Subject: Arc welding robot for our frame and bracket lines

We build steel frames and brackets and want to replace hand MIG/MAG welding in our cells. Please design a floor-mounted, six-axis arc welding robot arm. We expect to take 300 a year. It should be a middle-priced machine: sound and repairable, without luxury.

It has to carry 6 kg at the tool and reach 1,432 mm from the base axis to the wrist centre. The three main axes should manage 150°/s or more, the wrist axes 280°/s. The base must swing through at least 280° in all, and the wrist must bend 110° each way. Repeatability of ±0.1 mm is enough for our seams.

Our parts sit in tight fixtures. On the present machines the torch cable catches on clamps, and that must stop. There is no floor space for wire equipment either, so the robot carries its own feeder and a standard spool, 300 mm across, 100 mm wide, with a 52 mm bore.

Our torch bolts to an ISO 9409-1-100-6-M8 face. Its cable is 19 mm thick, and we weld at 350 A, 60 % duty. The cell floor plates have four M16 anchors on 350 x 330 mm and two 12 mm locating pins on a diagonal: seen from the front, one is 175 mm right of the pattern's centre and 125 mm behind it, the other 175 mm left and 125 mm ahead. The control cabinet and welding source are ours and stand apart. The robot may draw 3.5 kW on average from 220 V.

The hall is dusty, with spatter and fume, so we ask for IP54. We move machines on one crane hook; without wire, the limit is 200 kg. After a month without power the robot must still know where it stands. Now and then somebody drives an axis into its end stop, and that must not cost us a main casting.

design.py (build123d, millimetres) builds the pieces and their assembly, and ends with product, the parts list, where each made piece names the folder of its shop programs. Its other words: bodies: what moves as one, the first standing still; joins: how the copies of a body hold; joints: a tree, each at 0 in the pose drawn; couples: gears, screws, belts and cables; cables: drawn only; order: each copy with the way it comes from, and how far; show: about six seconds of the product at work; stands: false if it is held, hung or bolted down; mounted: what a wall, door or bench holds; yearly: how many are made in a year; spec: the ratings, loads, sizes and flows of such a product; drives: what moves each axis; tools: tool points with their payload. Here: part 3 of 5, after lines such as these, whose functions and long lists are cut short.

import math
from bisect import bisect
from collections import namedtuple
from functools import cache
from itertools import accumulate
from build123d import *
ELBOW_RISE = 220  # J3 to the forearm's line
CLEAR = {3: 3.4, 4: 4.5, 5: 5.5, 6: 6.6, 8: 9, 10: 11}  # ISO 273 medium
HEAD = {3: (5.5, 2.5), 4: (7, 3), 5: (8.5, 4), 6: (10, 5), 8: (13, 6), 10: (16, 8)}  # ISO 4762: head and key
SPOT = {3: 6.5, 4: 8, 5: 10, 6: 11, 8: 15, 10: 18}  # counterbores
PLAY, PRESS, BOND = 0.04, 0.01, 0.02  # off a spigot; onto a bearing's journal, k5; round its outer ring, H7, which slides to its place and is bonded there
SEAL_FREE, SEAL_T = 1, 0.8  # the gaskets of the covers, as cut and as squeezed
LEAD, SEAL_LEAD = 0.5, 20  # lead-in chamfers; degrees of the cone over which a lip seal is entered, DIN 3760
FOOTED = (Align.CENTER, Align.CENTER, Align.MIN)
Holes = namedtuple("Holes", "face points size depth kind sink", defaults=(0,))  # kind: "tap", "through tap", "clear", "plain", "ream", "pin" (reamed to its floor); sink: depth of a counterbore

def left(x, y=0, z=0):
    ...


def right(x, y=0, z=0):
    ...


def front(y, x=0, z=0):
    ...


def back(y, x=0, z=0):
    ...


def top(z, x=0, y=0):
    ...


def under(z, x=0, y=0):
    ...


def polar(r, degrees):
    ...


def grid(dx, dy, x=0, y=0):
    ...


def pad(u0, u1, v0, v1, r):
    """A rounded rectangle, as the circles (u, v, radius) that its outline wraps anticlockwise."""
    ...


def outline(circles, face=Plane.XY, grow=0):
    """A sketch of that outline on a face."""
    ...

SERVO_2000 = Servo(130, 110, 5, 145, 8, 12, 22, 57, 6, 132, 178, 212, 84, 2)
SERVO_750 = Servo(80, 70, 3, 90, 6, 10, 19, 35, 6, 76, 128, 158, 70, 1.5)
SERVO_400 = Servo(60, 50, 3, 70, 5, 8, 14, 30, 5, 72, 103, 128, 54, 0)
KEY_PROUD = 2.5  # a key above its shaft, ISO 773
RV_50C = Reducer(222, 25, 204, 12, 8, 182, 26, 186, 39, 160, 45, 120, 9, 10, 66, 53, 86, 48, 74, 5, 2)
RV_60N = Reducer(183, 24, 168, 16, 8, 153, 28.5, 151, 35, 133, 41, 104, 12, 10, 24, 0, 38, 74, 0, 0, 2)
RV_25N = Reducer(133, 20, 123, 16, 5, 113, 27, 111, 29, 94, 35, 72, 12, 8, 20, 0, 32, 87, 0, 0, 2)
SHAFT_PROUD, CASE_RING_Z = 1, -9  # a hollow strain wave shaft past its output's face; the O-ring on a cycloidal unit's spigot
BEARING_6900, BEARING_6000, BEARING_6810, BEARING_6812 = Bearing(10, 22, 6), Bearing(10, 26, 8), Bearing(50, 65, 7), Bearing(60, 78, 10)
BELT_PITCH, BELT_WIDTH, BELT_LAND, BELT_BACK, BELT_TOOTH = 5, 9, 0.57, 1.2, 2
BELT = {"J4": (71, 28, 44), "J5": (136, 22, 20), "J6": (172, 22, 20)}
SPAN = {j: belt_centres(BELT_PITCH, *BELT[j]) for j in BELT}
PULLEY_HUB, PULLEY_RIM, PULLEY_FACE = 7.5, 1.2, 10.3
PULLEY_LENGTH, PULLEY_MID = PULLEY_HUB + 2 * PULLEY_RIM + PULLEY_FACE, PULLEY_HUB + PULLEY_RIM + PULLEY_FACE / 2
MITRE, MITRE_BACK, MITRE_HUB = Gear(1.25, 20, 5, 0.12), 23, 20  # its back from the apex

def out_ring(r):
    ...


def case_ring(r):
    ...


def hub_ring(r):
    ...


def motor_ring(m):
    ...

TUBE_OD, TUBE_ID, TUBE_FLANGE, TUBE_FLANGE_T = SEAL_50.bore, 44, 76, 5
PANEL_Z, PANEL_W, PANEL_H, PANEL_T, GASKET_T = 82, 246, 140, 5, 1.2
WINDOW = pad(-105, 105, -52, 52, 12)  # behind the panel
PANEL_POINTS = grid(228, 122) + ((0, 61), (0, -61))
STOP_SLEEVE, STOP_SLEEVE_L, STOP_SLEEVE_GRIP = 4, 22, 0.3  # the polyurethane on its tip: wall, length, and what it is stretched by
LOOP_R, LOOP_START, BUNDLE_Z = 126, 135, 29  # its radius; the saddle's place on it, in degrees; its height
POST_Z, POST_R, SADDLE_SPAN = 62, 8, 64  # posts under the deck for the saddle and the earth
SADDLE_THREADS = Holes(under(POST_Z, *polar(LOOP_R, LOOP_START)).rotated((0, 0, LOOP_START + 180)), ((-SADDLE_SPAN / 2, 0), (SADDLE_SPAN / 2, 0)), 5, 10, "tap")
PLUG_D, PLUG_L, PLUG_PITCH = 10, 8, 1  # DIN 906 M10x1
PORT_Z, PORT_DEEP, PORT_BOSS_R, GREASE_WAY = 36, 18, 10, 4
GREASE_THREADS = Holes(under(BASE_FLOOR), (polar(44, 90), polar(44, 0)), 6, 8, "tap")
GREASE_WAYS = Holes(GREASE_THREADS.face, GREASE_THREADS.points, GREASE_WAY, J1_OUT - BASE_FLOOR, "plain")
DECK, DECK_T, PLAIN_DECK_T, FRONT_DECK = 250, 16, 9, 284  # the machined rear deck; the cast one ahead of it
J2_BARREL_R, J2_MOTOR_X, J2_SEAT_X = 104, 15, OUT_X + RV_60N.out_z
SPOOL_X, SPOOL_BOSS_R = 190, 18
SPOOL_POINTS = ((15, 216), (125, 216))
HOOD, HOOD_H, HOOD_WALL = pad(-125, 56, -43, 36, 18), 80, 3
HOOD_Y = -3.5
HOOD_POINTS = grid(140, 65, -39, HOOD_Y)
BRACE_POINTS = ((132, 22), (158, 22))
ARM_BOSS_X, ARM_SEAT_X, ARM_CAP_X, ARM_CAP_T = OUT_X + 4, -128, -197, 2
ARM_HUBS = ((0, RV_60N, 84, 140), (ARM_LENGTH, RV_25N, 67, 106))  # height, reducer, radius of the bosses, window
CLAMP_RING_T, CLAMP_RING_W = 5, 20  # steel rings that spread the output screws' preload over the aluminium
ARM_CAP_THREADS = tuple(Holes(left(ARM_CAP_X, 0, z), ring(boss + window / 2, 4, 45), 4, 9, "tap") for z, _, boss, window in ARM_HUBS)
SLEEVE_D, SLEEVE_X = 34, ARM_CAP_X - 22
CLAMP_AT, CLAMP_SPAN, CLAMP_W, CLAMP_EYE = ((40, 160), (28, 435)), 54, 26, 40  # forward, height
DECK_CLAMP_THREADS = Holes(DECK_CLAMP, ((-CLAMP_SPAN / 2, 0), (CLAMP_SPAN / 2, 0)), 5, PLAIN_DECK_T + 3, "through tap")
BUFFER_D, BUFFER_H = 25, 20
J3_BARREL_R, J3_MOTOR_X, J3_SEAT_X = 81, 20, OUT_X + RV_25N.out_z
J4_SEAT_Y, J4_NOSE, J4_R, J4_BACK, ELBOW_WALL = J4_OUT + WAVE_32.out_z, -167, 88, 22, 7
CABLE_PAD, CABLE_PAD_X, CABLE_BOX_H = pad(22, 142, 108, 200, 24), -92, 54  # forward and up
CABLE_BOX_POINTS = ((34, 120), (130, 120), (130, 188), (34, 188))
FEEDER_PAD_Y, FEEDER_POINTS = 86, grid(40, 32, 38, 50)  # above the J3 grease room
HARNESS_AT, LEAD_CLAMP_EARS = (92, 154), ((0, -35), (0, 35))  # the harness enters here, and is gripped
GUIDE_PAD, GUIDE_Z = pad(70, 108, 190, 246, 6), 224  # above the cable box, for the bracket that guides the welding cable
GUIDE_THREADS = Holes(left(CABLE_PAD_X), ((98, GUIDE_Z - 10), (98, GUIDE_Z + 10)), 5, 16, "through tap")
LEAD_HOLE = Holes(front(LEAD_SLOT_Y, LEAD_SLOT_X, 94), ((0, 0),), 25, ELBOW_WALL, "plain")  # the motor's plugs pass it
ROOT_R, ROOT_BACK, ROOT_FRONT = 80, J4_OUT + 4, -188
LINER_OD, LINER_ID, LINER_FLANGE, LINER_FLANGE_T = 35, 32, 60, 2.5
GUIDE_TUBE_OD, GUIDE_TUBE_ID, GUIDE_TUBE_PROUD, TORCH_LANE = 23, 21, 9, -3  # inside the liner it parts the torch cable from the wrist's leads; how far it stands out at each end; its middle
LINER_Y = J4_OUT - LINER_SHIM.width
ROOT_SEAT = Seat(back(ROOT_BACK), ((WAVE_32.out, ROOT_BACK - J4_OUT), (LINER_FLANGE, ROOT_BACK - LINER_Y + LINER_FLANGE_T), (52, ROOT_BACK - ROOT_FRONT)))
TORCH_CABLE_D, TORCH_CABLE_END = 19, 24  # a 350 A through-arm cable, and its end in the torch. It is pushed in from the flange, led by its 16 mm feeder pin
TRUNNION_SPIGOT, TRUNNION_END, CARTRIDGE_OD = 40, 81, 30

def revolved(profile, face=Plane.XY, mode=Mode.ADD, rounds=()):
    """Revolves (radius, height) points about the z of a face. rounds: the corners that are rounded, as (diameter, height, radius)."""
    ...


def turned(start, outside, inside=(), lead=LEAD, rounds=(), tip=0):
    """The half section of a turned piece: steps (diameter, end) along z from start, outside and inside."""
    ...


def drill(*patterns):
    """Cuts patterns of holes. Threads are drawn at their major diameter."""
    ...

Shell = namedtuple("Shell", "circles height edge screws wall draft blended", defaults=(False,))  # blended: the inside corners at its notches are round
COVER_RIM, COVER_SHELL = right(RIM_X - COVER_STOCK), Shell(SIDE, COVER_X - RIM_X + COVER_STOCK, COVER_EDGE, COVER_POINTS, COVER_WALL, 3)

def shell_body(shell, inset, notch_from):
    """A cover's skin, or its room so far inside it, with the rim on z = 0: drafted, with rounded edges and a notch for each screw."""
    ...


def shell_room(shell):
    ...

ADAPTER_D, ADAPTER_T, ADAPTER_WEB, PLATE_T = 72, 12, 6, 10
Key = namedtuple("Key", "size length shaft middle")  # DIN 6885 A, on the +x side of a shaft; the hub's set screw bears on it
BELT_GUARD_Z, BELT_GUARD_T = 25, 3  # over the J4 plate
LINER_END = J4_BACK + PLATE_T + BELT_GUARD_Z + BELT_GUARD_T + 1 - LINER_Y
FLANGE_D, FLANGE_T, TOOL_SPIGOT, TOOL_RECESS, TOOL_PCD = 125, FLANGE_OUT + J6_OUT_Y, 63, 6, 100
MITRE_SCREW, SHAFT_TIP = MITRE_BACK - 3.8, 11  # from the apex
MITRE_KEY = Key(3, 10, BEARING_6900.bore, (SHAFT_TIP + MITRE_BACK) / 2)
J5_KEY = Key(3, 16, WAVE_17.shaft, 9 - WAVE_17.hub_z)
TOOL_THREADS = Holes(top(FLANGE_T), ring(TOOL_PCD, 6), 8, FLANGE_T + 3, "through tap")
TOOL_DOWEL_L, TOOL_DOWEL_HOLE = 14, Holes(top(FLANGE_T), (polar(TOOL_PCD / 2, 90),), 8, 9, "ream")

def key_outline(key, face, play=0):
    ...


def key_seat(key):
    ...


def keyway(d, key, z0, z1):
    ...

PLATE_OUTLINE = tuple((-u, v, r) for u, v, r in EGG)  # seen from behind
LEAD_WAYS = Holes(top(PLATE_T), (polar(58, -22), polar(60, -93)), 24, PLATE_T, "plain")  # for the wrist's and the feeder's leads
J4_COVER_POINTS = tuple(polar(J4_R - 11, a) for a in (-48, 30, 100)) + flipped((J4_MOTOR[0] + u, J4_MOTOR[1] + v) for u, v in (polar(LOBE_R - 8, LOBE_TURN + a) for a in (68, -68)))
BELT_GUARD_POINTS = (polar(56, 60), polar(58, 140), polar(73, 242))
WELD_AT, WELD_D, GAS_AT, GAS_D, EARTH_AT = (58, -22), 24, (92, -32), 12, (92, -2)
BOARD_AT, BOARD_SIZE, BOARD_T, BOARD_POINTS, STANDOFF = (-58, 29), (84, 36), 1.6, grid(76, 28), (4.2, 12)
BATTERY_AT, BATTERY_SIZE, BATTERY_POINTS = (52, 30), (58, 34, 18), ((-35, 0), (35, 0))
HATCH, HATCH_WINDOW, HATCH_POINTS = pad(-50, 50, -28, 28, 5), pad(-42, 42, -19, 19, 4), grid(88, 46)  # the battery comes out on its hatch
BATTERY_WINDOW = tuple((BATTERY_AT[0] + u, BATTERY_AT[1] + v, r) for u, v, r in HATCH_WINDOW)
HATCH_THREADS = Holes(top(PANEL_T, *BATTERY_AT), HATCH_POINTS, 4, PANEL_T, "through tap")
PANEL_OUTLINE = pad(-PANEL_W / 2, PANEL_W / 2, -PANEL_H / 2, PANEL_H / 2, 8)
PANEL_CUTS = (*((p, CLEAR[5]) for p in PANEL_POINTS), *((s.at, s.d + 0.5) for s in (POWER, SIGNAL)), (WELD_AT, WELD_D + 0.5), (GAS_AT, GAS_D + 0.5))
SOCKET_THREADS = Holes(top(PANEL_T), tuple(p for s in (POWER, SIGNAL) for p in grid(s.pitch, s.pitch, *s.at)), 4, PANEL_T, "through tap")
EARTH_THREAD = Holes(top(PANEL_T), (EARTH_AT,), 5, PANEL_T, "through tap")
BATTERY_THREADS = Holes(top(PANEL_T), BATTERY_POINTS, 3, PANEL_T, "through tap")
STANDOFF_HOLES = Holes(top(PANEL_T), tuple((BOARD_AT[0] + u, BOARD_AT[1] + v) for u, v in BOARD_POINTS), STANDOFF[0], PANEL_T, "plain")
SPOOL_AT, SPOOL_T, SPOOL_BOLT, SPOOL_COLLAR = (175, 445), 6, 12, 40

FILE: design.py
SPOOL_PLATE = ((*SPOOL_POINTS[0], 20), (*SPOOL_POINTS[1], 20), (160, 266, 20), (*SPOOL_AT, 46), (SPOOL_POINTS[0][0], 420, 20))
BRACE_T, BRACE_Y, BRACE_FOOT, BRACE_LEG, BRACE_TOP = 4, -5, (118, 170), 40, 438
BRACE_FLANGE = (DECK + 22, BRACE_TOP)
BRACE_BOLTS = ((22, 290), (22, 360))
GUARD_R, GUARD_T, BAND_T, GUARD_W, GUARD_ARC = 165, 4, 3, 116, (32, 299)
GUARD_POINTS = ((-70, -20), (-25, -110), (-120, -60))  # from the spindle
SPOOL_CUTS = (*((p, CLEAR[10]) for p in SPOOL_POINTS), (SPOOL_AT, SPOOL_BOLT + 1))
BRACE_BOLT_THREADS = Holes(top(SPOOL_T), BRACE_BOLTS, 6, SPOOL_T, "through tap")
GUARD_THREADS = Holes(top(SPOOL_T), tuple((SPOOL_AT[0] + u, SPOOL_AT[1] + v) for u, v in GUARD_POINTS), 5, SPOOL_T, "through tap")
GUARD_CUTS = (*((p, CLEAR[5]) for p in GUARD_POINTS), ((0, 0), SPOOL_COLLAR + 1))
BELT_GUARD = ((0, 0, 40), (*BELT_GUARD_POINTS[0], 6), (*BELT_GUARD_POINTS[1], 6), (*PLATE_OUTLINE[1][:2], 26), (*BELT_GUARD_POINTS[2], 6))  # keeps the leads off the J4 belt
BELT_GUARD_CUTS = (*((p, CLEAR[4]) for p in BELT_GUARD_POINTS), ((0, 0), LINER_OD + 0.4))
FEEDER_TILT, FEEDER_OUT, FOOT_Z = 10, 195, -96  # its wire aims at the J4 cover's grommet, from so far behind it; its foot lies so far under the wire
J4_COVER_H = 58
COVER_BACK = J4_BACK + PLATE_T + SEAL_T + J4_COVER_H
FEEDER_AT = Pos(0, COVER_BACK, ELBOW_RISE) * Rot(-FEEDER_TILT, 0, 0) * Pos(0, FEEDER_OUT, 0)
SHELF, SHELF_T, SHELF_R, SHELF_X, SHELF_END, SHELF_LEG = Plane(FEEDER_AT * Pos(0, 0, FOOT_Z)), 6, 9, (-76, 22), 68, 4
FEEDER_FOOT_POINTS = grid(56, 100, -26, 0)


def cut_outs(cuts, thickness):
    for at, d in cuts:
        with Locations(at):
            Cylinder(d / 2, thickness, align=FOOTED, mode=Mode.SUBTRACT)


def arm_cap_cuts(k):
    return tuple((p, CLEAR[4]) for p in ARM_CAP_THREADS[k].points)


def arm_cap(k):
    with BuildPart() as cap:
        Cylinder(ARM_HUBS[k][2], ARM_CAP_T, align=FOOTED)
        cut_outs(arm_cap_cuts(k), ARM_CAP_T)
    return cap.part


def make_shoulder_cap():
    return arm_cap(0)


def make_elbow_cap():
    return arm_cap(1)


def make_connector_panel():
    with BuildPart() as panel:
        extrude(outline(PANEL_OUTLINE), amount=PANEL_T)
        extrude(outline(BATTERY_WINDOW), amount=PANEL_T, mode=Mode.SUBTRACT)
        cut_outs(PANEL_CUTS, PANEL_T)
        drill(SOCKET_THREADS, EARTH_THREAD, HATCH_THREADS, STANDOFF_HOLES)
    return panel.part


HATCH_CUTS = tuple((p, CLEAR[4]) for p in HATCH_POINTS)


def make_battery_hatch():
    with BuildPart() as hatch:
        extrude(outline(HATCH), amount=PANEL_T)
        cut_outs(HATCH_CUTS, PANEL_T)
        drill(BATTERY_THREADS)
    return hatch.part


def clamp_ring_cuts(r):
    return (*((p, CLEAR[r.out_screw]) for p in out_ring(r)), ((0, 0), r.out_pcd - CLAMP_RING_W))


def clamp_ring(r):
    with BuildPart() as part:
        Cylinder((r.out_pcd + CLAMP_RING_W) / 2, CLAMP_RING_T, align=FOOTED)
        cut_outs(clamp_ring_cuts(r), CLAMP_RING_T)
    return part.part


def make_j2_clamp_ring():
    return clamp_ring(RV_60N)


def make_j3_clamp_ring():
    return clamp_ring(RV_25N)


def gasket(edge, window, screws, lobe=0):
    """A flat rubber ring between two sketches; lobe: how far it reaches into its window round each screw."""
    with BuildPart() as part:
        with BuildSketch():
            add(window)
            if lobe:
                with Locations(*screws):
                    Circle(lobe, mode=Mode.SUBTRACT)
        opening = extrude(amount=SEAL_FREE, mode=Mode.PRIVATE)
        extrude(edge, amount=SEAL_FREE)
        add(opening, mode=Mode.SUBTRACT)
        cut_outs([(p, CLEAR[4]) for p in screws], SEAL_FREE)
    return part.part


def cover_gasket(shell, width=8):
    return gasket(outline(shell.circles), outline(shell.circles, grow=-width), shell.screws, 7.5)


def cap_gasket(k):
    _, _, r, window = ARM_HUBS[k]
    return gasket(Circle(r), Circle(window / 2), ARM_CAP_THREADS[k].points)


def make_hatch_gasket():
    return gasket(outline(HATCH), outline(HATCH_WINDOW), HATCH_POINTS)


def make_shoulder_gasket():
    return cap_gasket(0)


def make_elbow_gasket():
    return cap_gasket(1)


def make_cover_gasket():
    return cover_gasket(COVER_SHELL)


GASKET_FREE = 1.5  # squeezed to GASKET_T


def make_panel_gasket():
    with BuildPart() as gasket:
        extrude(outline(PANEL_OUTLINE), amount=GASKET_FREE)
        extrude(outline(WINDOW), amount=GASKET_FREE, mode=Mode.SUBTRACT)
        cut_outs([(p, CLEAR[5]) for p in PANEL_POINTS], GASKET_FREE)
    return gasket.part


def make_spool_plate():
    with BuildPart() as plate:
        extrude(outline(SPOOL_PLATE), amount=SPOOL_T)
        cut_outs(SPOOL_CUTS, SPOOL_T)
        drill(BRACE_BOLT_THREADS, GUARD_THREADS)
    return plate.part


def bent_leg(root, t, r, leg, width):
    """A bend of 90 degrees and its leg. The sheet ends at the origin of root, along its x, and turns toward its y; it is so wide along its z."""
    with BuildSketch(root) as section:
        with BuildLine():
            Line((0, 0), (0, t))
            RadiusArc((0, t), (r, t + r), -r)
            Polyline((r, t + r), (r, leg), (r + t, leg), (r + t, t + r))
            RadiusArc((r + t, t + r), (0, 0), r + t)
        make_face()
    extrude(section.sketch, amount=width, dir=root.z_dir)


BRACE_R = 5  # inside its bends
BRACE_WEB = ((BRACE_FOOT[0], DECK + BRACE_T + BRACE_R), (BRACE_FOOT[1], DECK + BRACE_T + BRACE_R), (SPOOL_X - BRACE_T - BRACE_R, BRACE_FLANGE[0]), (SPOOL_X - BRACE_T - BRACE_R, BRACE_TOP), (SPOOL_X - 34, BRACE_TOP), (BRACE_FOOT[0], 385))


def make_spool_brace():
    with BuildPart() as brace:
        with BuildSketch(front(BRACE_Y)):
            Polygon(*BRACE_WEB, align=None)
        extrude(amount=-BRACE_T)
        bent_leg(Plane((BRACE_FOOT[0], BRACE_Y, BRACE_WEB[0][1]), (0, 0, -1), (1, 0, 0)), BRACE_T, BRACE_R, BRACE_LEG, BRACE_FOOT[1] - BRACE_FOOT[0])
        bent_leg(Plane((BRACE_WEB[2][0], BRACE_Y, BRACE_FLANGE[0]), (1, 0, 0), (0, 0, 1)), BRACE_T, BRACE_R, BRACE_LEG, BRACE_TOP - BRACE_FLANGE[0])
        drill(Holes(top(DECK + BRACE_T), BRACE_POINTS, 6, BRACE_T, "clear"), Holes(right(SPOOL_X), BRACE_BOLTS, 6, BRACE_T, "clear"))
    return brace.part


# The guide's foot lies on the elbow; its leg stands out past the cable box, in the sector that the lower arm never reaches
GUIDE_T, GUIDE_R, GUIDE_W, GUIDE_FOOT, GUIDE_LEG, GUIDE_BEND = 5, 6, 40, 22, 92, 86  # GUIDE_BEND: how far forward on the elbow its bend begins
HOLDER_L, HOLDER_W, HOLDER_H, HOLDER_SPAN, HOLDER_SUNK = 38, 24, 28, 26, 6
HOLDER_OUT, HOLDER_TILT = 74, 35  # along the leg; it sends the cable down toward the sleeve
GUIDE_HOLES = Holes(top(GUIDE_T), tuple((GUIDE_BEND - u, GUIDE_Z - v) for u, v in GUIDE_THREADS.points), 5, GUIDE_T, "clear")
HOLDER_THREADS = Holes(right(GUIDE_R + GUIDE_T, 0, HOLDER_OUT).rotated((-HOLDER_TILT, 0, 0)), ((-HOLDER_SPAN / 2, 0), (HOLDER_SPAN / 2, 0)), 5, GUIDE_T, "through tap")


def make_cable_guide():
    with BuildPart() as guide:
        Box(GUIDE_FOOT, GUIDE_W, GUIDE_T, align=(Align.MAX, Align.CENTER, Align.MIN))
        bent_leg(Plane((0, GUIDE_W / 2, 0), (1, 0, 0), (0, -1, 0)), GUIDE_T, GUIDE_R, GUIDE_LEG, GUIDE_W)
        drill(GUIDE_HOLES, HOLDER_THREADS)
    return guide.part


BEND_Y = FEEDER_PAD_Y + SHELF_T + SHELF_R  # the axis of the bracket's bend
BEND_Z = ELBOW_RISE + (-SHELF_T - SHELF_R - SHELF.to_local_coords(Vector(0, BEND_Y, ELBOW_RISE)).Z) / SHELF.z_dir.Z
SHELF_START = SHELF.to_local_coords(Vector(0, BEND_Y, BEND_Z)).Y


def make_feeder_bracket():
    with BuildPart() as bracket:
        with BuildSketch(back(FEEDER_PAD_Y)):
            with Locations((-SHELF_X[1], SHELF_LEG)):
                Rectangle(SHELF_X[1] - SHELF_X[0], BEND_Z - SHELF_LEG, align=(Align.MIN, Align.MIN))
        extrude(amount=SHELF_T)
        revolve(bracket.faces().sort_by(Axis.Z)[-1], Axis((0, BEND_Y, BEND_Z), (-1, 0, 0)), 90 + FEEDER_TILT)
        with BuildSketch(SHELF) as shelf:
            with Locations((SHELF_X[0], SHELF_START)):
                Rectangle(SHELF_X[1] - SHELF_X[0], SHELF_END - SHELF_START, align=(Align.MIN, Align.MIN))
            fillet(shelf.vertices().group_by(Axis.Y)[-1], 8)
        extrude(amount=-SHELF_T)
        drill(Holes(back(FEEDER_PAD_Y + SHELF_T), FEEDER_POINTS, 6, SHELF_T, "clear"), Holes(SHELF, FEEDER_FOOT_POINTS, 6, SHELF_T, "clear"))
    return bracket.part


def make_guard_disc():
    with BuildPart() as disc:
        Cylinder(GUARD_R, GUARD_T, align=FOOTED)
        cut_outs(GUARD_CUTS, GUARD_T)
    return disc.part


def make_guard_band():
    with BuildPart() as band:
        with BuildSketch(Plane.XZ.rotated((0, 0, GUARD_ARC[0]))):
            with Locations((GUARD_R, 0)):
                Rectangle(BAND_T, GUARD_W, align=(Align.MIN, Align.MIN))
        revolve(axis=Axis.Z, revolution_arc=GUARD_ARC[1] - GUARD_ARC[0])
    return band.part


def make_j4_belt_guard():
    with BuildPart() as guard:
        extrude(outline(BELT_GUARD), amount=BELT_GUARD_T)
        cut_outs(BELT_GUARD_CUTS, BELT_GUARD_T)
    return guard.part


def make_battery_board():
    with BuildPart() as board:
        Box(*BOARD_SIZE, BOARD_T, align=FOOTED)
        cut_outs([(p, 3.2) for p in BOARD_POINTS], BOARD_T)
    return board.part


# ================================================================ moulded covers, with their rims on z = 0
LUG_T, MOULD_DRAFT = 4, 1  # under the screws' heads
# Split rubber inserts. ways: (u, v, diameter); squeeze: so much of its diameter too large for its hole, by which it grips its leads
Grommet = namedtuple("Grommet", "hole ways wall squeeze", defaults=(HOOD_WALL, 0.06))
HOOD_GROMMET = Grommet(40, ((4.9, -3, 9), (-4.9, -3, 9), (3.5, 6, 5), (-3.5, 6, 5)))  # the plugs of J1 and J2 pass its hole
TORCH_GROMMET, FEEDER_GROMMET = Grommet(34, ((0, 0, TORCH_CABLE_D),)), Grommet(18, ((3.6, 0, 6), (-3.6, 0, 6)))
J3_GROMMET = Grommet(LEAD_HOLE.size, ((3, 0, 7), (-4, 0, 5)), ELBOW_WALL)
WRIST_LANES = {"J5 encoder": 46, "J5 power": 74, "J6 power": 106, "J6 encoder": 134}  # along the top of the liner, with which they turn
WRIST_LANE_R = 12.7
# The forearm's insert grips the guide tube and the leads, so that they turn as one round the torch cable
FOREARM_GROMMET = Grommet(ROOT_SEAT.steps[-1][0], ((0, TORCH_LANE, GUIDE_TUBE_OD - 0.3), *((*polar(WRIST_LANE_R, a), 6 if "power" in name else 5) for name, a in WRIST_LANES.items())), 8, 0.042)
SLEEVE_UP, WELD_UP, WELD_CABLE_D = ARM_CAP_X - SLEEVE_X, 53, 16  # from a clamp's foot to the sleeve's middle, and to the welding cable that lies over it
MOUTH_WAYS = ((SLEEVE_UP - SEAL_T, SLEEVE_D), (WELD_UP - SEAL_T, WELD_CABLE_D))
MOUTH_TOP, MOUTH_WAIST = (0, MOUTH_WAYS[1][0], WELD_CABLE_D / 2 + 3), (0, MOUTH_WAYS[0][0], SLEEVE_D / 2 + 3)
HOOD_MOUTH = (MOUTH_TOP, MOUTH_WAIST, (0, -SLEEVE_UP, SLEEVE_D / 2 + 5.5), MOUTH_WAIST)  # open below, so that the hood lifts off the sleeve; its sides lean 3 degrees for the mould's shut-off
HOOD_LEADS = right(55.3, HOOD_Y, 41)
FITTING_D, FITTING_PITCH = 40, 1.5  # the thread of the sleeve's fitting
BOX_WAY = Holes(top(CABLE_BOX_H, *HARNESS_AT), ((0, 0),), FITTING_D + 0.5, HOOD_WALL + 1, "plain")
J4_COVER_EDGE = 13
J4_COVER_WAYS = tuple(Holes(top(J4_COVER_H, *place), ((0, 0),), g.hole, HOOD_WALL + 1, "plain") for place, g in (((0, 0), TORCH_GROMMET), (LEAD_WAYS.points[1], FEEDER_GROMMET)))
HOOD_SHELL = Shell(HOOD, HOOD_H, 16, HOOD_POINTS, HOOD_WALL, MOULD_DRAFT, blended=True)
BOX_SHELL = Shell(CABLE_PAD, CABLE_BOX_H, 16, CABLE_BOX_POINTS, HOOD_WALL, MOULD_DRAFT, blended=True)
J4_SHELL = Shell(PLATE_OUTLINE, J4_COVER_H, J4_COVER_EDGE, J4_COVER_POINTS, HOOD_WALL, MOULD_DRAFT, blended=True)


def hollow(shell):
    add(shell_room(shell), mode=Mode.SUBTRACT)
    drill(Holes(top(LUG_T), shell.screws, 4, LUG_T, "clear"))


def hood_mouth():
    return extrude(outline(HOOD_MOUTH, left(HOOD[2][0], HOOD_Y)), amount=30, mode=Mode.PRIVATE)


def make_turret_hood():
    with BuildPart() as hood:
        add(shell_body(HOOD_SHELL, 0, LUG_T))
        hollow(HOOD_SHELL)
        add(hood_mouth(), mode=Mode.SUBTRACT)
        drill(Holes(HOOD_LEADS.offset(1), ((0, 0),), HOOD_GROMMET.hole, HOOD_WALL + 2, "plain"))
    return hood.part


def make_cable_box():
    with BuildPart() as box:
        add(shell_body(BOX_SHELL, 0, LUG_T))
        hollow(BOX_SHELL)
        drill(BOX_WAY)
    return box.part


def make_j4_cover():
    with BuildPart() as cover:
        add(shell_body(J4_SHELL, 0, LUG_T))
        hollow(J4_SHELL)
        drill(*J4_COVER_WAYS)
    return cover.part


def make_hood_gasket():
    return cover_gasket(HOOD_SHELL, 5)


def make_box_gasket():
    return cover_gasket(BOX_SHELL, 5)


def make_j4_gasket():
    return cover_gasket(J4_SHELL)


# ================================================================ bought units
HUNG = (Align.CENTER, Align.CENTER, Align.MAX)
GAP, SEAM = 0.3, 0.8  # between the fixed and the turning parts of a unit; the groove where two of its housings meet


def tube(outer, inner, z0, z1, mode=Mode.ADD):
    revolved([(inner / 2, z0), (outer / 2, z0), (outer / 2, z1), (inner / 2, z1)], mode=mode)


def o_ring_groove(bore_d, cord, z):
    """A face groove that squeezes its cord by a fifth."""
    tube(bore_d + 2.5 * cord, bore_d - 0.2 * cord, z - 0.8 * cord, z, Mode.SUBTRACT)


def socket_size(m):
    return max(m.frame / 5, 14)


def socket_places(m):
    """The middles of the power and the encoder plug."""
    return (0, m.frame / 2 + socket_size(m) / 2 - 4, -(m.stator + m.brake) / 2), (0, m.cap_d / 2 + socket_size(m) / 2, -(m.brake + m.cap) / 2)


def rotor_steps(m):
    """From the encoder's end: code disc, brake disc, rear journal, magnets, front journal, shaft."""
    tail = m.shaft * 0.6
    return -m.cap + 10, ((m.cap_d * 0.5, -m.cap + 13), (tail, -m.stator - 18), (m.frame * 0.6, -m.stator - 12), (m.shaft, -m.stator + 8), (m.frame * 0.5, -m.flange - 10), (m.shaft + 4, m.spigot_h + 2), (m.shaft - PLAY / 2, m.shaft_l))


def rotor_room(m):
    start, steps = rotor_steps(m)
    revolved([(0, start - 1)] + [p for k, (d, end) in enumerate(steps[:-1]) for p in (
        (d / 2 + (0.05 if k in (3, 5) else 0.5), (steps[k - 1][1] if k else start) + (-1 if k % 2 == 0 else 1)), (d / 2 + (0.05 if k in (3, 5) else 0.5), end + (1 if k % 2 == 0 else -1)))] + [(0, m.spigot_h + 1)], mode=Mode.SUBTRACT)


def motor_section(m, notched):
    with BuildSketch() as section:
        Rectangle(m.frame, m.frame)
        Circle(m.pcd / 2 + m.screw * 1.2, mode=Mode.INTERSECT)
        if notched and m.frame == SERVO_400.frame:  # the smallest frame has flat corners behind its flange
            with PolarLocations(m.pcd / 2 - HEAD[m.screw][0] / 2 - 0.25, 4, 45):
                Rectangle(m.frame, m.frame, align=(Align.MIN, Align.CENTER), mode=Mode.SUBTRACT)
        elif notched:  # for the flange screws and their key
            with PolarLocations(m.pcd / 2 + 4, 4, 45):
                SlotOverall(HEAD[m.screw][0] + 10, HEAD[m.screw][0] + 2, mode=Mode.SUBTRACT)
    return section.sketch


@cache
def servo_stator(m):
    with BuildPart() as stator:
        extrude(motor_section(m, False), amount=-m.flange)
        extrude(motor_section(m, True), amount=-m.stator)
        for z in (-m.flange - m.frame / 8, m.frame / 8 - m.stator):  # the seams of its end shields
            with BuildSketch(top(z)):
                Rectangle(m.frame + 2, m.frame + 2)
                Rectangle(m.frame - 2 * SEAM, m.frame - 2 * SEAM, mode=Mode.SUBTRACT)
            extrude(amount=SEAM, mode=Mode.SUBTRACT)
        if m is SERVO_2000:  # the tie screws of its rear end shield
            with Locations(under(m.frame / 8 - m.stator + 4)), PolarLocations(m.pcd / 2 - 11, 4, 45):
                Cylinder(5.5, m.frame / 4, align=FOOTED, mode=Mode.SUBTRACT)
                add(screw(5, 8))
        revolved(turned(-1, ((m.spigot - PLAY, m.spigot_h),)))
        drill(Holes(top(0), motor_ring(m), m.screw, m.flange, "clear"))
        rotor_room(m)
    return stator.part


@cache
def servo_rotor(m):
    with BuildPart() as rotor:
        revolved(turned(*rotor_steps(m), lead=0.3))
        with BuildSketch(Plane.YZ.offset(m.shaft / 2 - 2)):  # the key, ISO 773
            with Locations((0, (m.shaft_l + m.spigot_h + 4) / 2)):
                SlotOverall(m.shaft_l - m.spigot_h - 8, m.key - 0.02, rotation=90)
        extrude(amount=2 + key_height(m))
        if m.cord:
            drill(shaft_thread(m))
    return rotor.part


def key_height(m):
    return KEY_PROUD if m.key > 5 else 2


def shaft_thread(m):
    return Holes(top(m.shaft_l), ((0, 0),), 6, 16, "tap")


def plug_body(m, at):
    size = socket_size(m)
    with Locations(at):
        Box(size, size + 4, min(size, (m.cap - m.brake) - 6))


@cache
def servo_brake(m):
    with BuildPart() as brake:
        revolved(turned(-m.brake, ((m.frame - 8, -m.stator - 8), (m.frame - 1, -m.stator)), lead=m.frame / 60))
        if m is SERVO_2000:  # the heads of the screws that hold its cover on
            with Locations(under(-m.brake)), PolarLocations((m.cap_d + m.frame - 8) / 4, 4, 45):
                add(screw(5, 8))
        plug_body(m, socket_places(m)[0])
        rotor_room(m)
    return brake.part


@cache
def servo_encoder(m):
    with BuildPart() as cap:
        with Locations((0, 0, -m.brake)):
            Cylinder(m.cap_d / 2, m.cap - m.brake, align=HUNG)
        fillet(cap.edges().sort_by(Axis.Z)[0], m.cap_d / 14)
        if m is SERVO_750:  # the screws that hold its cap on
            sunk_screws(3, *(radial(m.cap_d / 2 - 0.3, turn, -m.brake - 9) for turn in (135, 315)))
        plug_body(m, socket_places(m)[1])
        with Locations((0, 0, -m.cap)):
            Cylinder(m.cap_d * 0.3, 1.5, mode=Mode.SUBTRACT)  # recess of the rating plate
        rotor_room(m)
    return cap.part


def output_threads(r):
    return Holes(top(r.out_z), out_ring(r), r.out_screw, (2 if r.cord else 1.5) * r.out_screw, "through tap")


def hub_threads(r):
    return Holes(under(-r.hub_z), tuple((u, -v) for u, v in hub_ring(r)), r.hub_screw, 12 if r.cord else 4.5, "through tap")


def output_ring_bore(r):
    return r.out_pcd - 2 * r.out_screw - 6


def case_ring_bore(r):
    """Its groove leaves three quarters of the cord."""
    return r.body - 1.5 * r.cord


def carrier_z(r):
    """Where the output's carrier begins: it runs through a cycloidal unit."""
    return 4 - r.depth if r.cord else 2


def reducer_case(r):
    with BuildPart() as case:
        revolved(turned(-r.depth, ((r.body - PLAY, 0), (r.od, r.flange), (r.nose - PLAY, r.nose_z)), ((r.shaft + 0.1, carrier_z(r) - GAP), (r.out + 2 * GAP, r.nose_z))))
        if r.cord:
            tube(r.body, case_ring_bore(r), CASE_RING_Z - 0.675 * r.cord, CASE_RING_Z + 0.675 * r.cord, Mode.SUBTRACT)
        drill(Holes(top(r.flange), case_ring(r), r.screw, r.flange, "clear"))
    return case.part


def reducer_output(r):
    with BuildPart() as output:
        revolved(turned(carrier_z(r), ((r.out - PLAY, r.out_z),)))
        with Locations((0, 0, carrier_z(r))):
            Cylinder(r.shaft / 2 + GAP, r.out_z - carrier_z(r) - (0 if r.bore or r.cord else 12), align=FOOTED, mode=Mode.SUBTRACT)
        if r.cord:
            o_ring_groove(output_ring_bore(r), r.cord, r.out_z)
        if r is RV_50C:
            drill(Holes(top(r.out_z), GREASE_WAYS.points, GREASE_WAY, r.out_z - carrier_z(r), "plain"))  # the carrier's openings
        drill(output_threads(r))
    return output.part


def hollow_input(r):
    end = r.out_z + (-0.5 if r.cord else SHAFT_PROUD)
    with BuildPart() as shaft:
        revolved(turned(-r.hub_z, ((r.hub - PLAY, -r.depth - GAP), (r.shaft, end)), ((r.bore, end),)))
        drill(hub_threads(r))
    return shaft.part


SHAFT_END = {SERVO_2000: J2_SEAT_X - J2_MOTOR_X + SERVO_2000.shaft_l, SERVO_750: J3_SEAT_X - J3_MOTOR_X + SERVO_750.shaft_l}  # from the reducer's seat
INPUT_BOLT = {SERVO_2000: 70, SERVO_750: 100}


def input_bolt_seat(m):
    return SHAFT_END[m] + INPUT_BOLT[m] - 14


def keyed_input(r, m):
    """The input gear of a cycloidal unit, bored for its motor's shaft and its bolt."""
    with BuildPart() as shaft:
        revolved(turned(-r.hub_z, ((r.hub, -r.depth - GAP), (r.shaft, r.out_z - 6)), ((m.shaft, SHAFT_END[m]), (CLEAR[6], input_bolt_seat(m)), (SPOT[6], r.out_z - 6))))
        keyway(m.shaft, m.key, -r.hub_z, SHAFT_END[m])
    return shaft.part


def plain_input(r):
    with BuildPart() as shaft:
        revolved(turned(-r.hub_z, ((r.shaft - PLAY / 2, r.out_z - 14),), lead=0.3))
        key_seat(J5_KEY)
    return shaft.part


def bearing_ring(b, outer):
    split_d = b.bore + 0.32 * (b.od - b.bore)
    with BuildPart() as part:
        revolved(turned(0, ((b.od, b.width),), ((split_d + 0.1, b.width),), 0.3) if outer else turned(0, ((split_d, b.width),), ((b.bore, b.width),), 0.3))
    return part.part


def lip_seal(s):
    """Its open side, toward the grease, is up."""
    r, big, w = s.bore / 2, s.od / 2, s.width
    a, b = (big - r) / 11, w / 8
    with BuildPart() as seal:
        revolved([(big - 0.6, 0), (big, 0.8), (big, w), (big - 3 * a, w), (big - 3 * a, 2.2 * b), (r + 3.2 * a, 2.2 * b), (r + 2.4 * a, 4 * b), (r + 3 * a, 7 * b), (r + 1.8 * a, 7.6 * b), (r - 0.2, 5.8 * b), (r + 1.6 * a, 2.2 * b), (r + 1.8 * a, 0)])
    return seal.part


@cache
def parallel_key(size, length):
    with BuildPart() as part:
        extrude(key_outline(Key(size, length, 0, 0), right(0), PLAY / 2), amount=size)
    return part.part


def make_bore_cap():
    with BuildPart() as cap:
        revolved([(0, 0), (TRUNNION_SPIGOT / 2, 0), (TRUNNION_SPIGOT / 2, 4), (TRUNNION_SPIGOT / 2 - 2, 4), (TRUNNION_SPIGOT / 2 - 2, 1.5), (0, 1.5)])
    return cap.part


@cache
def o_ring(bore_d, cord):
    with BuildPart() as part:
        Torus((bore_d + cord) / 2, cord / 2)
    return part.part


@cache
def screw(size, length):
    """ISO 4762."""
    head, key = HEAD[size]
    with BuildPart() as part:
        revolved([(0, -length), (size * 0.42, -length), (size / 2, size * 0.08 - length), (size / 2, 0), (head / 2, 0), (head / 2, size * 0.9), (head / 2 - size * 0.1, size), (0, size)])
        with BuildSketch(top(size)):
            RegularPolygon(key / 2, 6, major_radius=False)
        extrude(amount=-size * 0.55, mode=Mode.SUBTRACT)
    return part.part


@cache
def grub(size, length):
    """A set screw or a taper plug, with its top face on z = 0."""
    with BuildPart() as part:
        revolved(turned(-length, ((size, 0),), lead=size / 10))
        with BuildSketch():
            RegularPolygon(size / 4, 6, major_radius=False)
        extrude(amount=-length / 2, mode=Mode.SUBTRACT)
    return part.part


@cache
def plain_ring(outer, inner, height):
    """Dowels, shims, sleeves and stand-offs."""
    with BuildPart() as part:
        revolved(turned(0, ((outer, height),), ((inner, height),) if inner else (), 0 if height < 1 or outer - inner < 2 else 0.3))
    return part.part


@cache
def sunk_screws(size, *faces):
    """The heads of a bought unit's own screws, in their counterbores."""
    for face in faces:
        with Locations(face):
            Cylinder(SPOT[size] / 2, 2 * size, mode=Mode.SUBTRACT)
        with Locations(face.offset(-size)):
            add(screw(size, 2))


def radial(r, turn, z):
    return Plane((*polar(r, turn), z), (0, 0, 1), (*polar(1, turn), 0))


def nut(size, across, height, sides=6):
    with BuildPart() as part:
        with BuildSketch():
            RegularPolygon(across / 2, sides, major_radius=False)
            Circle(size / 2, mode=Mode.SUBTRACT)
        extrude(amount=height)
    return part.part


def stop_sleeve(stop):
    return plain_ring(stop.neck + 2 * STOP_SLEEVE, stop.neck - STOP_SLEEVE_GRIP, STOP_SLEEVE_L)


GUIDE_TUBE_Y, SQUARE_NUT = ROOT_FRONT - GUIDE_TUBE_PROUD, (5, 8, 4)  # DIN 557: thread, across flats, height
GUIDE_TUBE_L = LINER_Y + LINER_END + GUIDE_TUBE_PROUD - GUIDE_TUBE_Y


def make_guide_tube():
    """Both ends are flared."""
    inner, outer, flare, run = GUIDE_TUBE_ID / 2, GUIDE_TUBE_OD / 2, 0.8, 3
    with BuildPart() as part:
        wall = ((flare, 0), (0, run), (0, GUIDE_TUBE_L - run), (flare, GUIDE_TUBE_L))
        revolved([(outer + more, z) for more, z in wall] + [(inner + more, z) for more, z in wall[::-1]])
    return part.part


def make_cable_holder():
    """Its two halves are drawn as one"""
    with BuildPart() as holder:
        extrude(outline(pad(-HOLDER_L / 2, HOLDER_L / 2, -HOLDER_W / 2, HOLDER_W / 2, 3)), amount=HOLDER_H)
        with Locations(front(0, 0, HOLDER_H / 2)):
            Cylinder(WELD_CABLE_D / 2, HOLDER_W, mode=Mode.SUBTRACT)
        drill(Holes(top(HOLDER_H), HOLDER_THREADS.points, 5, HOLDER_H, "clear", HOLDER_SUNK))
    return holder.part


CLIP_W, CLIP_T, CLIP_OFF = 12, 1.6, 16  # DIN 3016: its band, its doubled tab, and its loop from the screw
CLIP_LOOP_Z = WELD_CABLE_D / 2 + CLIP_T + 0.1

def make_cable_clip():
    with BuildPart() as clip:
        extrude(outline(pad(-CLIP_W / 2, CLIP_OFF + 1, -CLIP_W / 2, CLIP_W / 2, 1)), amount=CLIP_T)
        with Locations(front(0, CLIP_OFF, CLIP_LOOP_Z)):
            Cylinder(WELD_CABLE_D / 2 + CLIP_T, CLIP_W)
            Cylinder(WELD_CABLE_D / 2, CLIP_W, mode=Mode.SUBTRACT)
        drill(Holes(top(CLIP_T), ((0, 0),), 5, CLIP_T, "clear"))
    return clip.part


def make_buffer():
    with BuildPart() as buffer:
        revolved(turned(-10, ((6, 0), (BUFFER_D, BUFFER_H))))
    return buffer.part


def pitch_r(count):
    return count * BELT_PITCH / math.tau


def pulley_hub(bore_d):
    return bore_d + (14 if bore_d > 20 else 12)


@cache
def pulley(count, bore_d, key):
    """HTD 5M, flanged; a groove, the keyway and the set screw lie on +x."""
    r = pitch_r(count) - BELT_LAND
    with BuildPart() as part:
        revolved(turned(0, ((pulley_hub(bore_d), PULLEY_HUB), (2 * r + 5, PULLEY_HUB + PULLEY_RIM), (2 * r, PULLEY_LENGTH - PULLEY_RIM), (2 * r + 5, PULLEY_LENGTH)), ((bore_d, PULLEY_LENGTH),), 0))
        with BuildSketch(top(PULLEY_HUB + PULLEY_RIM)):
            with PolarLocations(r, count):
                SlotOverall(2 * BELT_TOOTH + 0.4, 3.3)
        extrude(amount=PULLEY_FACE, mode=Mode.SUBTRACT)
        keyway(bore_d, key, 0, PULLEY_LENGTH)
        drill(pulley_thread(bore_d))
    return part.part


def pulley_thread(bore_d):
    return Holes(right(pulley_hub(bore_d) / 2, 0, PULLEY_HUB / 2), ((0, 0),), 4, (pulley_hub(bore_d) - bore_d) / 2 + 0.5, "through tap")


def belt_point(joint, s, h):
    """The point s along the loop, clockwise from the top of the driven pulley at the origin, and h outside the pitch line; the motor lies on +x."""
    r2, r1 = (pitch_r(n) for n in BELT[joint][1:])
    a = math.asin((r1 - r2) / SPAN[joint])
    run, round_motor = SPAN[joint] * math.cos(a), r2 * (math.pi - 2 * a)
    if s < run:
        return (r1 + h) * math.sin(a) + s * math.cos(a), (r1 + h) * math.cos(a) - s * math.sin(a)
    if s < run + round_motor:
        t = math.pi / 2 - a - (s - run) / r2
        return SPAN[joint] + (r2 + h) * math.cos(t), (r2 + h) * math.sin(t)
    s -= run + round_motor
    if s < run:
        return SPAN[joint] + (r2 + h) * math.sin(a) - s * math.cos(a), -(r2 + h) * math.cos(a) - s * math.sin(a)
    t = a - math.pi / 2 - (s - run) / r1
    return (r1 + h) * math.cos(t), (r1 + h) * math.sin(t)


def belt_phase(joint):
    """How far the driven and the motor's pulley are turned, so that a groove takes a tooth."""
    tips = [belt_point(joint, (k + 0.5) * BELT_PITCH, 0) for k in range(BELT[joint][0])]
    (x1, y1), (x2, y2) = min(tips), max(tips)
    return math.degrees(math.atan2(y1, x1)), math.degrees(math.atan2(y2, x2 - SPAN[joint]))


def belt(joint):
    count, n2, n1 = BELT[joint]
    tooth = ((-1.5, -BELT_LAND + 0.05), (-0.7, -BELT_LAND - BELT_TOOTH + 0.2), (0.7, -BELT_LAND - BELT_TOOTH + 0.2), (1.5, -BELT_LAND + 0.05))
    with BuildPart() as part:
        with BuildSketch(top(-BELT_WIDTH / 2)):
            add(outline(((0, 0, pitch_r(n1)), (SPAN[joint], 0, pitch_r(n2))), grow=BELT_BACK))
            Polygon(*[belt_point(joint, (k + 0.5) * BELT_PITCH + u, h) for k in range(count) for u, h in tooth][::-1], align=None, mode=Mode.SUBTRACT)
        extrude(amount=BELT_WIDTH)
    return part.part


MITRE_THREAD = Holes(right(MITRE_HUB / 2, 0, MITRE_SCREW), ((0, 0),), 4, 5.5, "through tap")


@cache
def make_mitre_gear():
    """The apex lies at the origin, the hub up; a tooth, the keyway and the set screw lie on +x."""
    m, cone = MITRE.module, MITRE.module * MITRE.teeth / math.sqrt(2)
    small, s = 1 - MITRE.width / cone, math.sqrt(0.5)

    def point(h, across=0, f=1):
        return Vector((cone + h) * s, across, (cone - h) * s) * f

    def half(h):
        pressure = math.acos(min(cone * math.cos(math.radians(20)) / (cone + h), 1))
        return (cone + h) * ((math.pi * m / 2 - MITRE.backlash) / (2 * cone) + 0.0149 - math.tan(pressure) + pressure)

    heights = [m * k for k in (-1.5, -0.8, -0.3, 0.15, 0.6, 1)]
    flank = [(h, half(h)) for h in heights] + [(h, -half(h)) for h in heights[::-1]]
    tooth = Solid.make_loft([Wire.make_polygon([point(h, w, f) for h, w in flank]) for f in (small, 1)], True)
    inner, outer = point(-1.25 * m, 0, small - 0.005), point(-1.25 * m, 0, 1.005)
    with BuildPart() as gear:
        revolved([(BEARING_6900.bore / 2, inner.Z), (inner.X, inner.Z), (outer.X, outer.Z), (MITRE_HUB / 2, outer.Z + outer.X - MITRE_HUB / 2), (MITRE_HUB / 2, MITRE_BACK), (BEARING_6900.bore / 2, MITRE_BACK)])
        with PolarLocations(0, MITRE.teeth):
            add(tooth)
        keyway(MITRE_KEY.shaft, MITRE_KEY.size, 0, MITRE_BACK)
        drill(MITRE_THREAD)
    return gear.part


CLAMP_FOOT, WELD_EYE = 8, -42


def make_sleeve_clamp():
    """A holder for corrugated conduit, nominal size 29, with an eye for the wire conduit and one for the welding cable."""
    height, feet = SLEEVE_UP, DECK_CLAMP_THREADS.points
    with BuildPart() as clamp:
        extrude(outline(pad(-CLAMP_SPAN / 2 - 7, CLAMP_SPAN / 2 + 7, -CLAMP_W / 2, CLAMP_W / 2, 5)), amount=CLAMP_FOOT)
        extrude(outline(pad(WELD_EYE - 12, CLAMP_EYE + 10, CLAMP_FOOT - 1, 2 * height, 8), front(CLAMP_W / 2 - 1)), amount=CLAMP_W - 2)
        for u, d in ((0, SLEEVE_D + 0.4), (CLAMP_EYE, 12), (WELD_EYE, WELD_CABLE_D + 0.4)):
            with Locations(front(0, u, height)):
                Cylinder(d / 2, CLAMP_W + 2, mode=Mode.SUBTRACT)
        drill(Holes(top(2 * height), feet, 5, 2 * height, "clear", 2 * height - CLAMP_FOOT))
    return clamp.part


# The harness in the J1 tube, seen from above: the sleeve's bundle, the welding cable, and the leads of J1 and J2
BUNDLE_X, BUNDLE_D, WELD_X, LANE_R, CLAMP_LANE_R = -9.5, 23.5, 13, 8.7, 13
LANES = ("J3 power", "J3 encoder", "J4 power", "J4 encoder", "J5 power", "J5 encoder", "J6 power", "J6 encoder", "feeder")  # round the gas hose
SHOULDER_LANES = {"J1 power": (6, 14.5), "J2 power": (6, -14.5), "J1 encoder": (-4, 17.5), "J2 encoder": (-4, -17.5)}  # in the order of the hood grommet's ways
EARTH_LANE, EARTH_D = polar(12.3, 340), 4


def lead_d(name):
    return 5 if "encoder" in name else {"J1 power": 9, "J2 power": 9, "J3 power": 7}.get(name, 6)


def lane(name, r, start=0, turn=360):
    return polar(r, start + turn * LANES.index(name) / len(LANES)) if name in LANES else (0, 0)


CLAMP_WAYS = {name: lane(name, CLAMP_LANE_R, 165, -360) for name in (*LANES, "gas")}  # as the leads come out of the sleeve


def make_saddle():
    """Its screws squeeze a split rubber insert onto each lead and onto the sleeve's bundle. Holder and insert are drawn as one"""
    height = POST_Z - BUNDLE_Z
    ways = [(0, -BUNDLE_X, BUNDLE_D), (EARTH_LANE[0], EARTH_LANE[1] - BUNDLE_X, EARTH_D), (0, -WELD_X, WELD_CABLE_D), *((v, -u, lead_d(name)) for name, (u, v) in SHOULDER_LANES.items())]
    with BuildPart() as saddle:
        extrude(outline(pad(-SADDLE_SPAN / 2 - 7, SADDLE_SPAN / 2 + 7, -8, 8, 5)), amount=CLAMP_FOOT)
        extrude(outline(((0, height, TUBE_ID / 2 + 3), (-22, 3, 3), (22, 3, 3)), front(8)), amount=16)
        for across, up, d in ways:
            with Locations(front(0, across, height - up)):
                Cylinder(d / 2, 20, mode=Mode.SUBTRACT)
        drill(Holes(top(CLAMP_FOOT), SADDLE_THREADS.points, 5, CLAMP_FOOT, "clear"))
    return saddle.part


FITTING_IN, FITTING_OUT, FITTING_ACROSS = 11, 24, 46


def make_sleeve_fitting():
    """Its claws catch in the sleeve's grooves."""
    with BuildPart() as fitting:
        revolved(turned(-FITTING_IN, ((FITTING_D, 0), (FITTING_ACROSS - 2, FITTING_OUT)), ((SLEEVE_D - 2, 4), (SLEEVE_D + 0.4, FITTING_OUT))))
        add(nut(FITTING_D, FITTING_ACROSS, 6))
    return fitting.part


SOCKET_FLANGE_T, SOCKET_INSIDE = 4, 22


def panel_socket(s):
    with BuildPart() as socket:
        extrude(outline(pad(-s.flange / 2, s.flange / 2, -s.flange / 2, s.flange / 2, 5)), amount=SOCKET_FLANGE_T)
        revolved(turned(-SOCKET_INSIDE, ((s.d, 1), (s.d + 4, 24))))
        with Locations((0, 0, 24)):
            Cylinder(s.d / 2 - 2, 14, align=HUNG, mode=Mode.SUBTRACT)
            with PolarLocations(s.d / 2 - 2, 1, s.key):
                Box(4, 4, 14, align=HUNG)  # its key
        with Locations((0, 0, 10)), PolarLocations(s.d * 0.275, 12):
            Cylinder(s.d * 0.03, 9, align=FOOTED)
        drill(Holes(top(SOCKET_FLANGE_T), grid(s.pitch, s.pitch), 4, SOCKET_FLANGE_T, "clear"))
    return socket.part


LEAD_CLAMP_D, LEAD_CLAMP_L, LEAD_CLAMP_EAR_T = 40, 12, 3


def make_lead_clamp():
    """A divisible frame with a slit rubber insert: it is closed round the leads, which keep their plugs. Drawn as one"""
    with BuildPart() as clamp:
        extrude(outline(tuple(circle for ear in LEAD_CLAMP_EARS for circle in ((*ear, 4.5), (0, 0, LEAD_CLAMP_D / 2 + 1)))), amount=LEAD_CLAMP_EAR_T)
        revolved(turned(1, ((LEAD_CLAMP_D, LEAD_CLAMP_L),)))
        cut_outs([(at, lead_d(name)) for name, at in CLAMP_WAYS.items()], LEAD_CLAMP_L)
        drill(Holes(top(LEAD_CLAMP_EAR_T), LEAD_CLAMP_EARS, 4, LEAD_CLAMP_EAR_T, "clear"))
    return clamp.part


HOSE_D, HOSE_FITTING_L, HOSE_THREAD_L = 6, 16, 6
PORT_ELBOW_Z, PORT_ELBOW_L = 9, 14


def make_hub_fitting():
    """Round, with a hexagon socket inside; its thread is down."""
    with BuildPart() as fitting:
        revolved(turned(-HOSE_THREAD_L, ((GREASE_THREADS.size, 0), (10, HOSE_FITTING_L)), ((3, 4), (HOSE_D, HOSE_FITTING_L)), 0.3))
    return fitting.part


def make_port_fitting():
    """A swivel elbow, which leads its hose up over the harness's loop."""
    side = front(0, 0, PORT_ELBOW_Z)
    with BuildPart() as fitting:
        revolved(turned(-HOSE_THREAD_L, ((PLUG_D, 0), (13, HOSE_FITTING_L)), lead=0.3))
        revolved(turned(0, ((10, PORT_ELBOW_L),), lead=0.3), side)
        drill(Holes(under(-HOSE_THREAD_L), ((0, 0),), 3, HOSE_THREAD_L + PORT_ELBOW_Z, "plain"), Holes(side.offset(PORT_ELBOW_L), ((0, 0),), HOSE_D, PORT_ELBOW_L + 2, "plain"))
    return fitting.part


def make_welding_socket():
    with BuildPart() as socket:
        revolved(turned(-30, ((14, -16), (WELD_D, 0), (36, 14))))
        with Locations((0, 0, 14)):
            Cylinder(6.5, 24, align=HUNG, mode=Mode.SUBTRACT)  # EN 60974-12, 13 mm pin
    return socket.part


def make_gas_fitting():
    with BuildPart() as fitting:
        revolved(turned(-22, ((GAS_D, 0), (17, 5), (12, 16)), ((6, 16),)))
    return fitting.part


EARTH_LUG_W, EARTH_LUG_L, EARTH_LUG_T, EARTH_BARREL, LOCK_WASHER_T = 8.5, 15.75, 1.7, 4.8, 0.6


def make_earth_lug():
    with BuildPart() as lug:
        extrude(outline(((0, 0, EARTH_LUG_W / 2), (-9, 0, 2))), amount=EARTH_LUG_T)
        with Locations(left(7 - EARTH_LUG_L, 0, EARTH_BARREL / 2 + 0.05)):
            Cylinder(EARTH_BARREL / 2, 7, align=FOOTED)
        Cylinder(2.65, 2 * EARTH_LUG_T, mode=Mode.SUBTRACT)
    return lug.part


GROMMET_LIP = 2


def make_mouth_seal():
    """A split drop-in insert; the hood's wall slides down into its groove."""
    with BuildPart() as seal:
        extrude(outline(HOOD_MOUTH, grow=0.7), amount=-HOOD_WALL)
        for z in (0, -HOOD_WALL - GROMMET_LIP):
            extrude(outline(HOOD_MOUTH, top(z), GROMMET_LIP), amount=GROMMET_LIP)
        split(bisect_by=back(0))
        for v, d in MOUTH_WAYS:
            with Locations((0, v)):
                Cylinder(d / 2, 4 * HOOD_WALL, mode=Mode.SUBTRACT)
    return seal.part


def grommet(g):
    """In a thin wall it has a lip on each side; in a casting it is a plug."""
    lip, body = g.hole + (5 if g.wall == HOOD_WALL else 2.5), g.hole * (1 + g.squeeze)
    with BuildPart() as part:
        if g.wall == HOOD_WALL:
            revolved(turned(-g.wall - GROMMET_LIP, ((lip, -g.wall), (body, 0), (lip, GROMMET_LIP))))
        else:
            revolved(turned(-g.wall, ((body, 0), (lip, GROMMET_LIP))))
        for u, v, d in g.ways:
            with Locations((u, v)):
                Cylinder(d / 2, 4 * g.wall, mode=Mode.SUBTRACT)
    return part.part


def make_battery_pack():
    with BuildPart() as pack:
        Box(*BATTERY_SIZE, align=FOOTED)
        fillet(pack.faces().sort_by(Axis.Z)[-1].edges(), 4)
        extrude(outline(tuple((u, v, 5) for u, v in BATTERY_POINTS)), amount=3)
        drill(Holes(top(3), BATTERY_POINTS, 3, 3, "clear"))
    return pack.part


HUB_LENGTH, HUB_D, AXLE_D = 128, 50, 20  # for spools with a 52 mm bore, ISO 544


def make_spool_axle():
    with BuildPart() as axle:
        revolved(turned(-22, ((SPOOL_BOLT, 0), (SPOOL_COLLAR, GUARD_T + 2), (AXLE_D, HUB_LENGTH - 14), (32, HUB_LENGTH + 6))))
    return axle.part


def make_spool_hub():
    with BuildPart() as hub:
        revolved(turned(GUARD_T + 2, ((104, 12), (HUB_D, HUB_LENGTH - 14), (62, HUB_LENGTH + 4)), ((AXLE_D + 0.2, HUB_LENGTH - 14), (40, HUB_LENGTH + 4)), 1))
        with Locations((0, 0, HUB_LENGTH - 12)), PolarLocations(30, 8):  # the grips of the nut
            Cylinder(4, 15, align=FOOTED)
        with Locations((0, 44.5, 11)):  # the spool's driving pin
            Cylinder(4.5, 16, align=FOOTED)
    return hub.part


def make_spool_nut():
    """ISO 7040."""
    with BuildPart() as part:
        add(nut(SPOOL_BOLT, 18, 10.8))
        revolved([(SPOOL_BOLT / 2, 10.8), (8.45, 10.8), (7.2, 14.4), (SPOOL_BOLT / 2, 14.4)])
    return part.part


# The feeder is drawn with the wire along y through the origin.
ROLL_Z, FEED_HALF, FEED_OUTLET, OUTLET_BLOCK = -20.6, 75, -118, (0, -86, -24)
FEEDER_FOOT_THREADS = Holes(under(FOOT_Z), tuple((u, -v) for u, v in FEEDER_FOOT_POINTS), 6, 16, "through tap")


FEEDER_MOTOR_POINTS = tuple(polar(35, a) for a in (180, 270, 0))
FEEDER_MOTOR_THREADS = Holes(right(-26, 0, ROLL_Z), FEEDER_MOTOR_POINTS, 5, 10, "tap")
KNOB_THREAD, OUTLET_THREAD = Holes(top(18, 4, FEED_HALF - 12), ((0, 0),), 8, 12, "through tap"), Holes(front(-FEED_HALF), ((0, 0),), 12, 14, "through tap")


def make_feeder_plate():
    with BuildPart() as plate:
        extrude(outline(pad(-64, 12, -62, 62, 6), top(FOOT_Z)), amount=16)
        extrude(outline(pad(-FEED_HALF, FEED_HALF, FOOT_Z + 15, 26, 16), right(-26)), amount=18)
        for y in (-FEED_HALF + 16, FEED_HALF - 16):  # wire guides
            extrude(outline(pad(y - 16, y + 16, -22, 18, 5), right(-9)), amount=25)
        extrude(outline(((-58, 30, 9), (0, 22, 12), (62, 28, 7), (0, 32, 11)), right(-14)), amount=8)  # pressure lever
        with Locations(right(-7, 0, 15.6)):
            Cylinder(15, 12, align=FOOTED)  # pressure roll
        revolved(turned(-FEED_HALF - 22, ((12, -FEED_HALF + 2),)), front(0))  # inlet
        with Locations(right(-26, 0, ROLL_Z)):
            Cylinder(21, 18, align=FOOTED, mode=Mode.SUBTRACT)
        with Locations(front(0)):
            Cylinder(1, 300, mode=Mode.SUBTRACT)
        drill(Holes(right(-8, 0, ROLL_Z), FEEDER_MOTOR_POINTS, 5, 18, "clear"), FEEDER_FOOT_THREADS, KNOB_THREAD, OUTLET_THREAD)
    return plate.part


def make_feeder_motor():
    with BuildPart() as motor:
        revolved(turned(0, ((104, 26), (84, 66)), lead=2), left(-26, 0, ROLL_Z))
        with Locations(left(-26, 0, ROLL_Z)):
            Cylinder(6.05, 40, align=FOOTED, mode=Mode.SUBTRACT)
        drill(FEEDER_MOTOR_THREADS)
    return motor.part


def make_feed_roll():
    with BuildPart() as roll:
        revolved([(0, -64), (6, -64), (6, -5), (20, -5), (20, -0.7), (19.2, 0), (20, 0.7), (20, 5), (11, 5), (11, 16), (0, 16)])
    return roll.part


def make_feeder_knob():
    with BuildPart() as knob:
        revolved(turned(-KNOB_THREAD.depth, ((KNOB_THREAD.size, 26), (19, 66)), lead=1), KNOB_THREAD.face)
    return knob.part


def make_feeder_outlet():
    with BuildPart() as outlet:
        revolved(turned(FEED_HALF - OUTLET_THREAD.depth, ((OUTLET_THREAD.size, FEED_HALF), (26, 98), (34, -FEED_OUTLET)), ((4, -FEED_OUTLET),)), front(0))
        with Locations(OUTLET_BLOCK):
            Box(30, 18, 28)  # takes the welding cable and the gas hose
    return outlet.part


# The torch is drawn along z from the tool flange; its neck bends toward -y.
MOUNT_FLANGE, MOUNT_END, NUT_END, COLLAR_END = 8, 147, 187, 203
CABLE_IN, NECK_IN = 20, 115  # the floors of the cable's swivel socket and of the neck's socket
NECK_D, NECK_STRAIGHT, NECK_R, NECK_BEND, NECK_TAIL = 19, 291, 80, 35, 36
NECK_END = Pos(0, -NECK_R, NECK_STRAIGHT) * Rot(NECK_BEND, 0, 0) * Pos(0, NECK_R, NECK_TAIL)
NOZZLE_START, NOZZLE_END = 14, 86


def make_shock_sensor():
    with BuildPart() as mount:
        spigot, r = 0.5 - TOOL_RECESS, (TOOL_SPIGOT - PLAY) / 2
        revolved([(TORCH_CABLE_END / 2, spigot), (r - LEAD, spigot), (r, spigot + LEAD), (r, 0), (FLANGE_D / 2, 0), (FLANGE_D / 2, MOUNT_FLANGE - 1), (FLANGE_D / 2 - 1, MOUNT_FLANGE), (39, MOUNT_FLANGE), (39, 39), (37, 41), (37, 53),
                  (41.5, 73), (41.5, 99), (40.5, 100), (41.5, 101), (41.5, 121), (33, 139), (29, 141), (29, MOUNT_END), (NECK_D / 2, MOUNT_END), (NECK_D / 2, NECK_IN), (3, NECK_IN), (3, CABLE_IN), (TORCH_CABLE_END / 2, CABLE_IN)])
        drill(Holes(top(MOUNT_FLANGE), TOOL_THREADS.points, TOOL_THREADS.size, MOUNT_FLANGE, "clear"), Holes(under(0), [(u, -v) for u, v in TOOL_DOWEL_HOLE.points], TOOL_DOWEL_HOLE.size + 0.1, 6, "plain"))
        sunk_screws(4, *(radial(38.7, turn, 31) for turn in (115, 235, 355)))  # they hold the sensor's body on its flange
    return mount.part


def make_neck_nut():
    with BuildPart() as part:
        revolved(turned(MOUNT_END, ((48, MOUNT_END + 8), (54, NUT_END - 10), (44, NUT_END)), ((NECK_D, NUT_END),), 1.2))
        with Locations((0, 0, MOUNT_END + 8)), PolarLocations(28, 12):
            Cylinder(3, 24, align=FOOTED, mode=Mode.SUBTRACT)
    return part.part


def make_torch_neck():
    with BuildPart() as neck:
        with BuildLine(Plane.YZ) as path:
            Line((0, NECK_IN), (0, NECK_STRAIGHT))
            bend = JernArc((0, NECK_STRAIGHT), (0, 1), NECK_R, NECK_BEND)
            Line(bend @ 1, bend @ 1 + (bend % 1) * NECK_TAIL)
        with BuildSketch(top(NECK_IN)):
            Circle(NECK_D / 2)
            Circle(3, mode=Mode.SUBTRACT)
        sweep(path=path.line)
    return neck.part


def make_diffuser():
    with BuildPart() as diffuser:
        revolved(turned(0, ((21, NOZZLE_START), (16, 36), (12, 52)), ((6, 52),)))
        with Locations(front(0, 0, 44)):
            Cylinder(1.2, 14, mode=Mode.SUBTRACT)  # gas holes
    return diffuser.part


def make_contact_tip():
    with BuildPart() as tip:
        revolved([(0.6, 47), (3, 47), (3, 52), (4, 52), (4, 74), (2, NOZZLE_END - 2), (0.6, NOZZLE_END - 2)])
    return tip.part
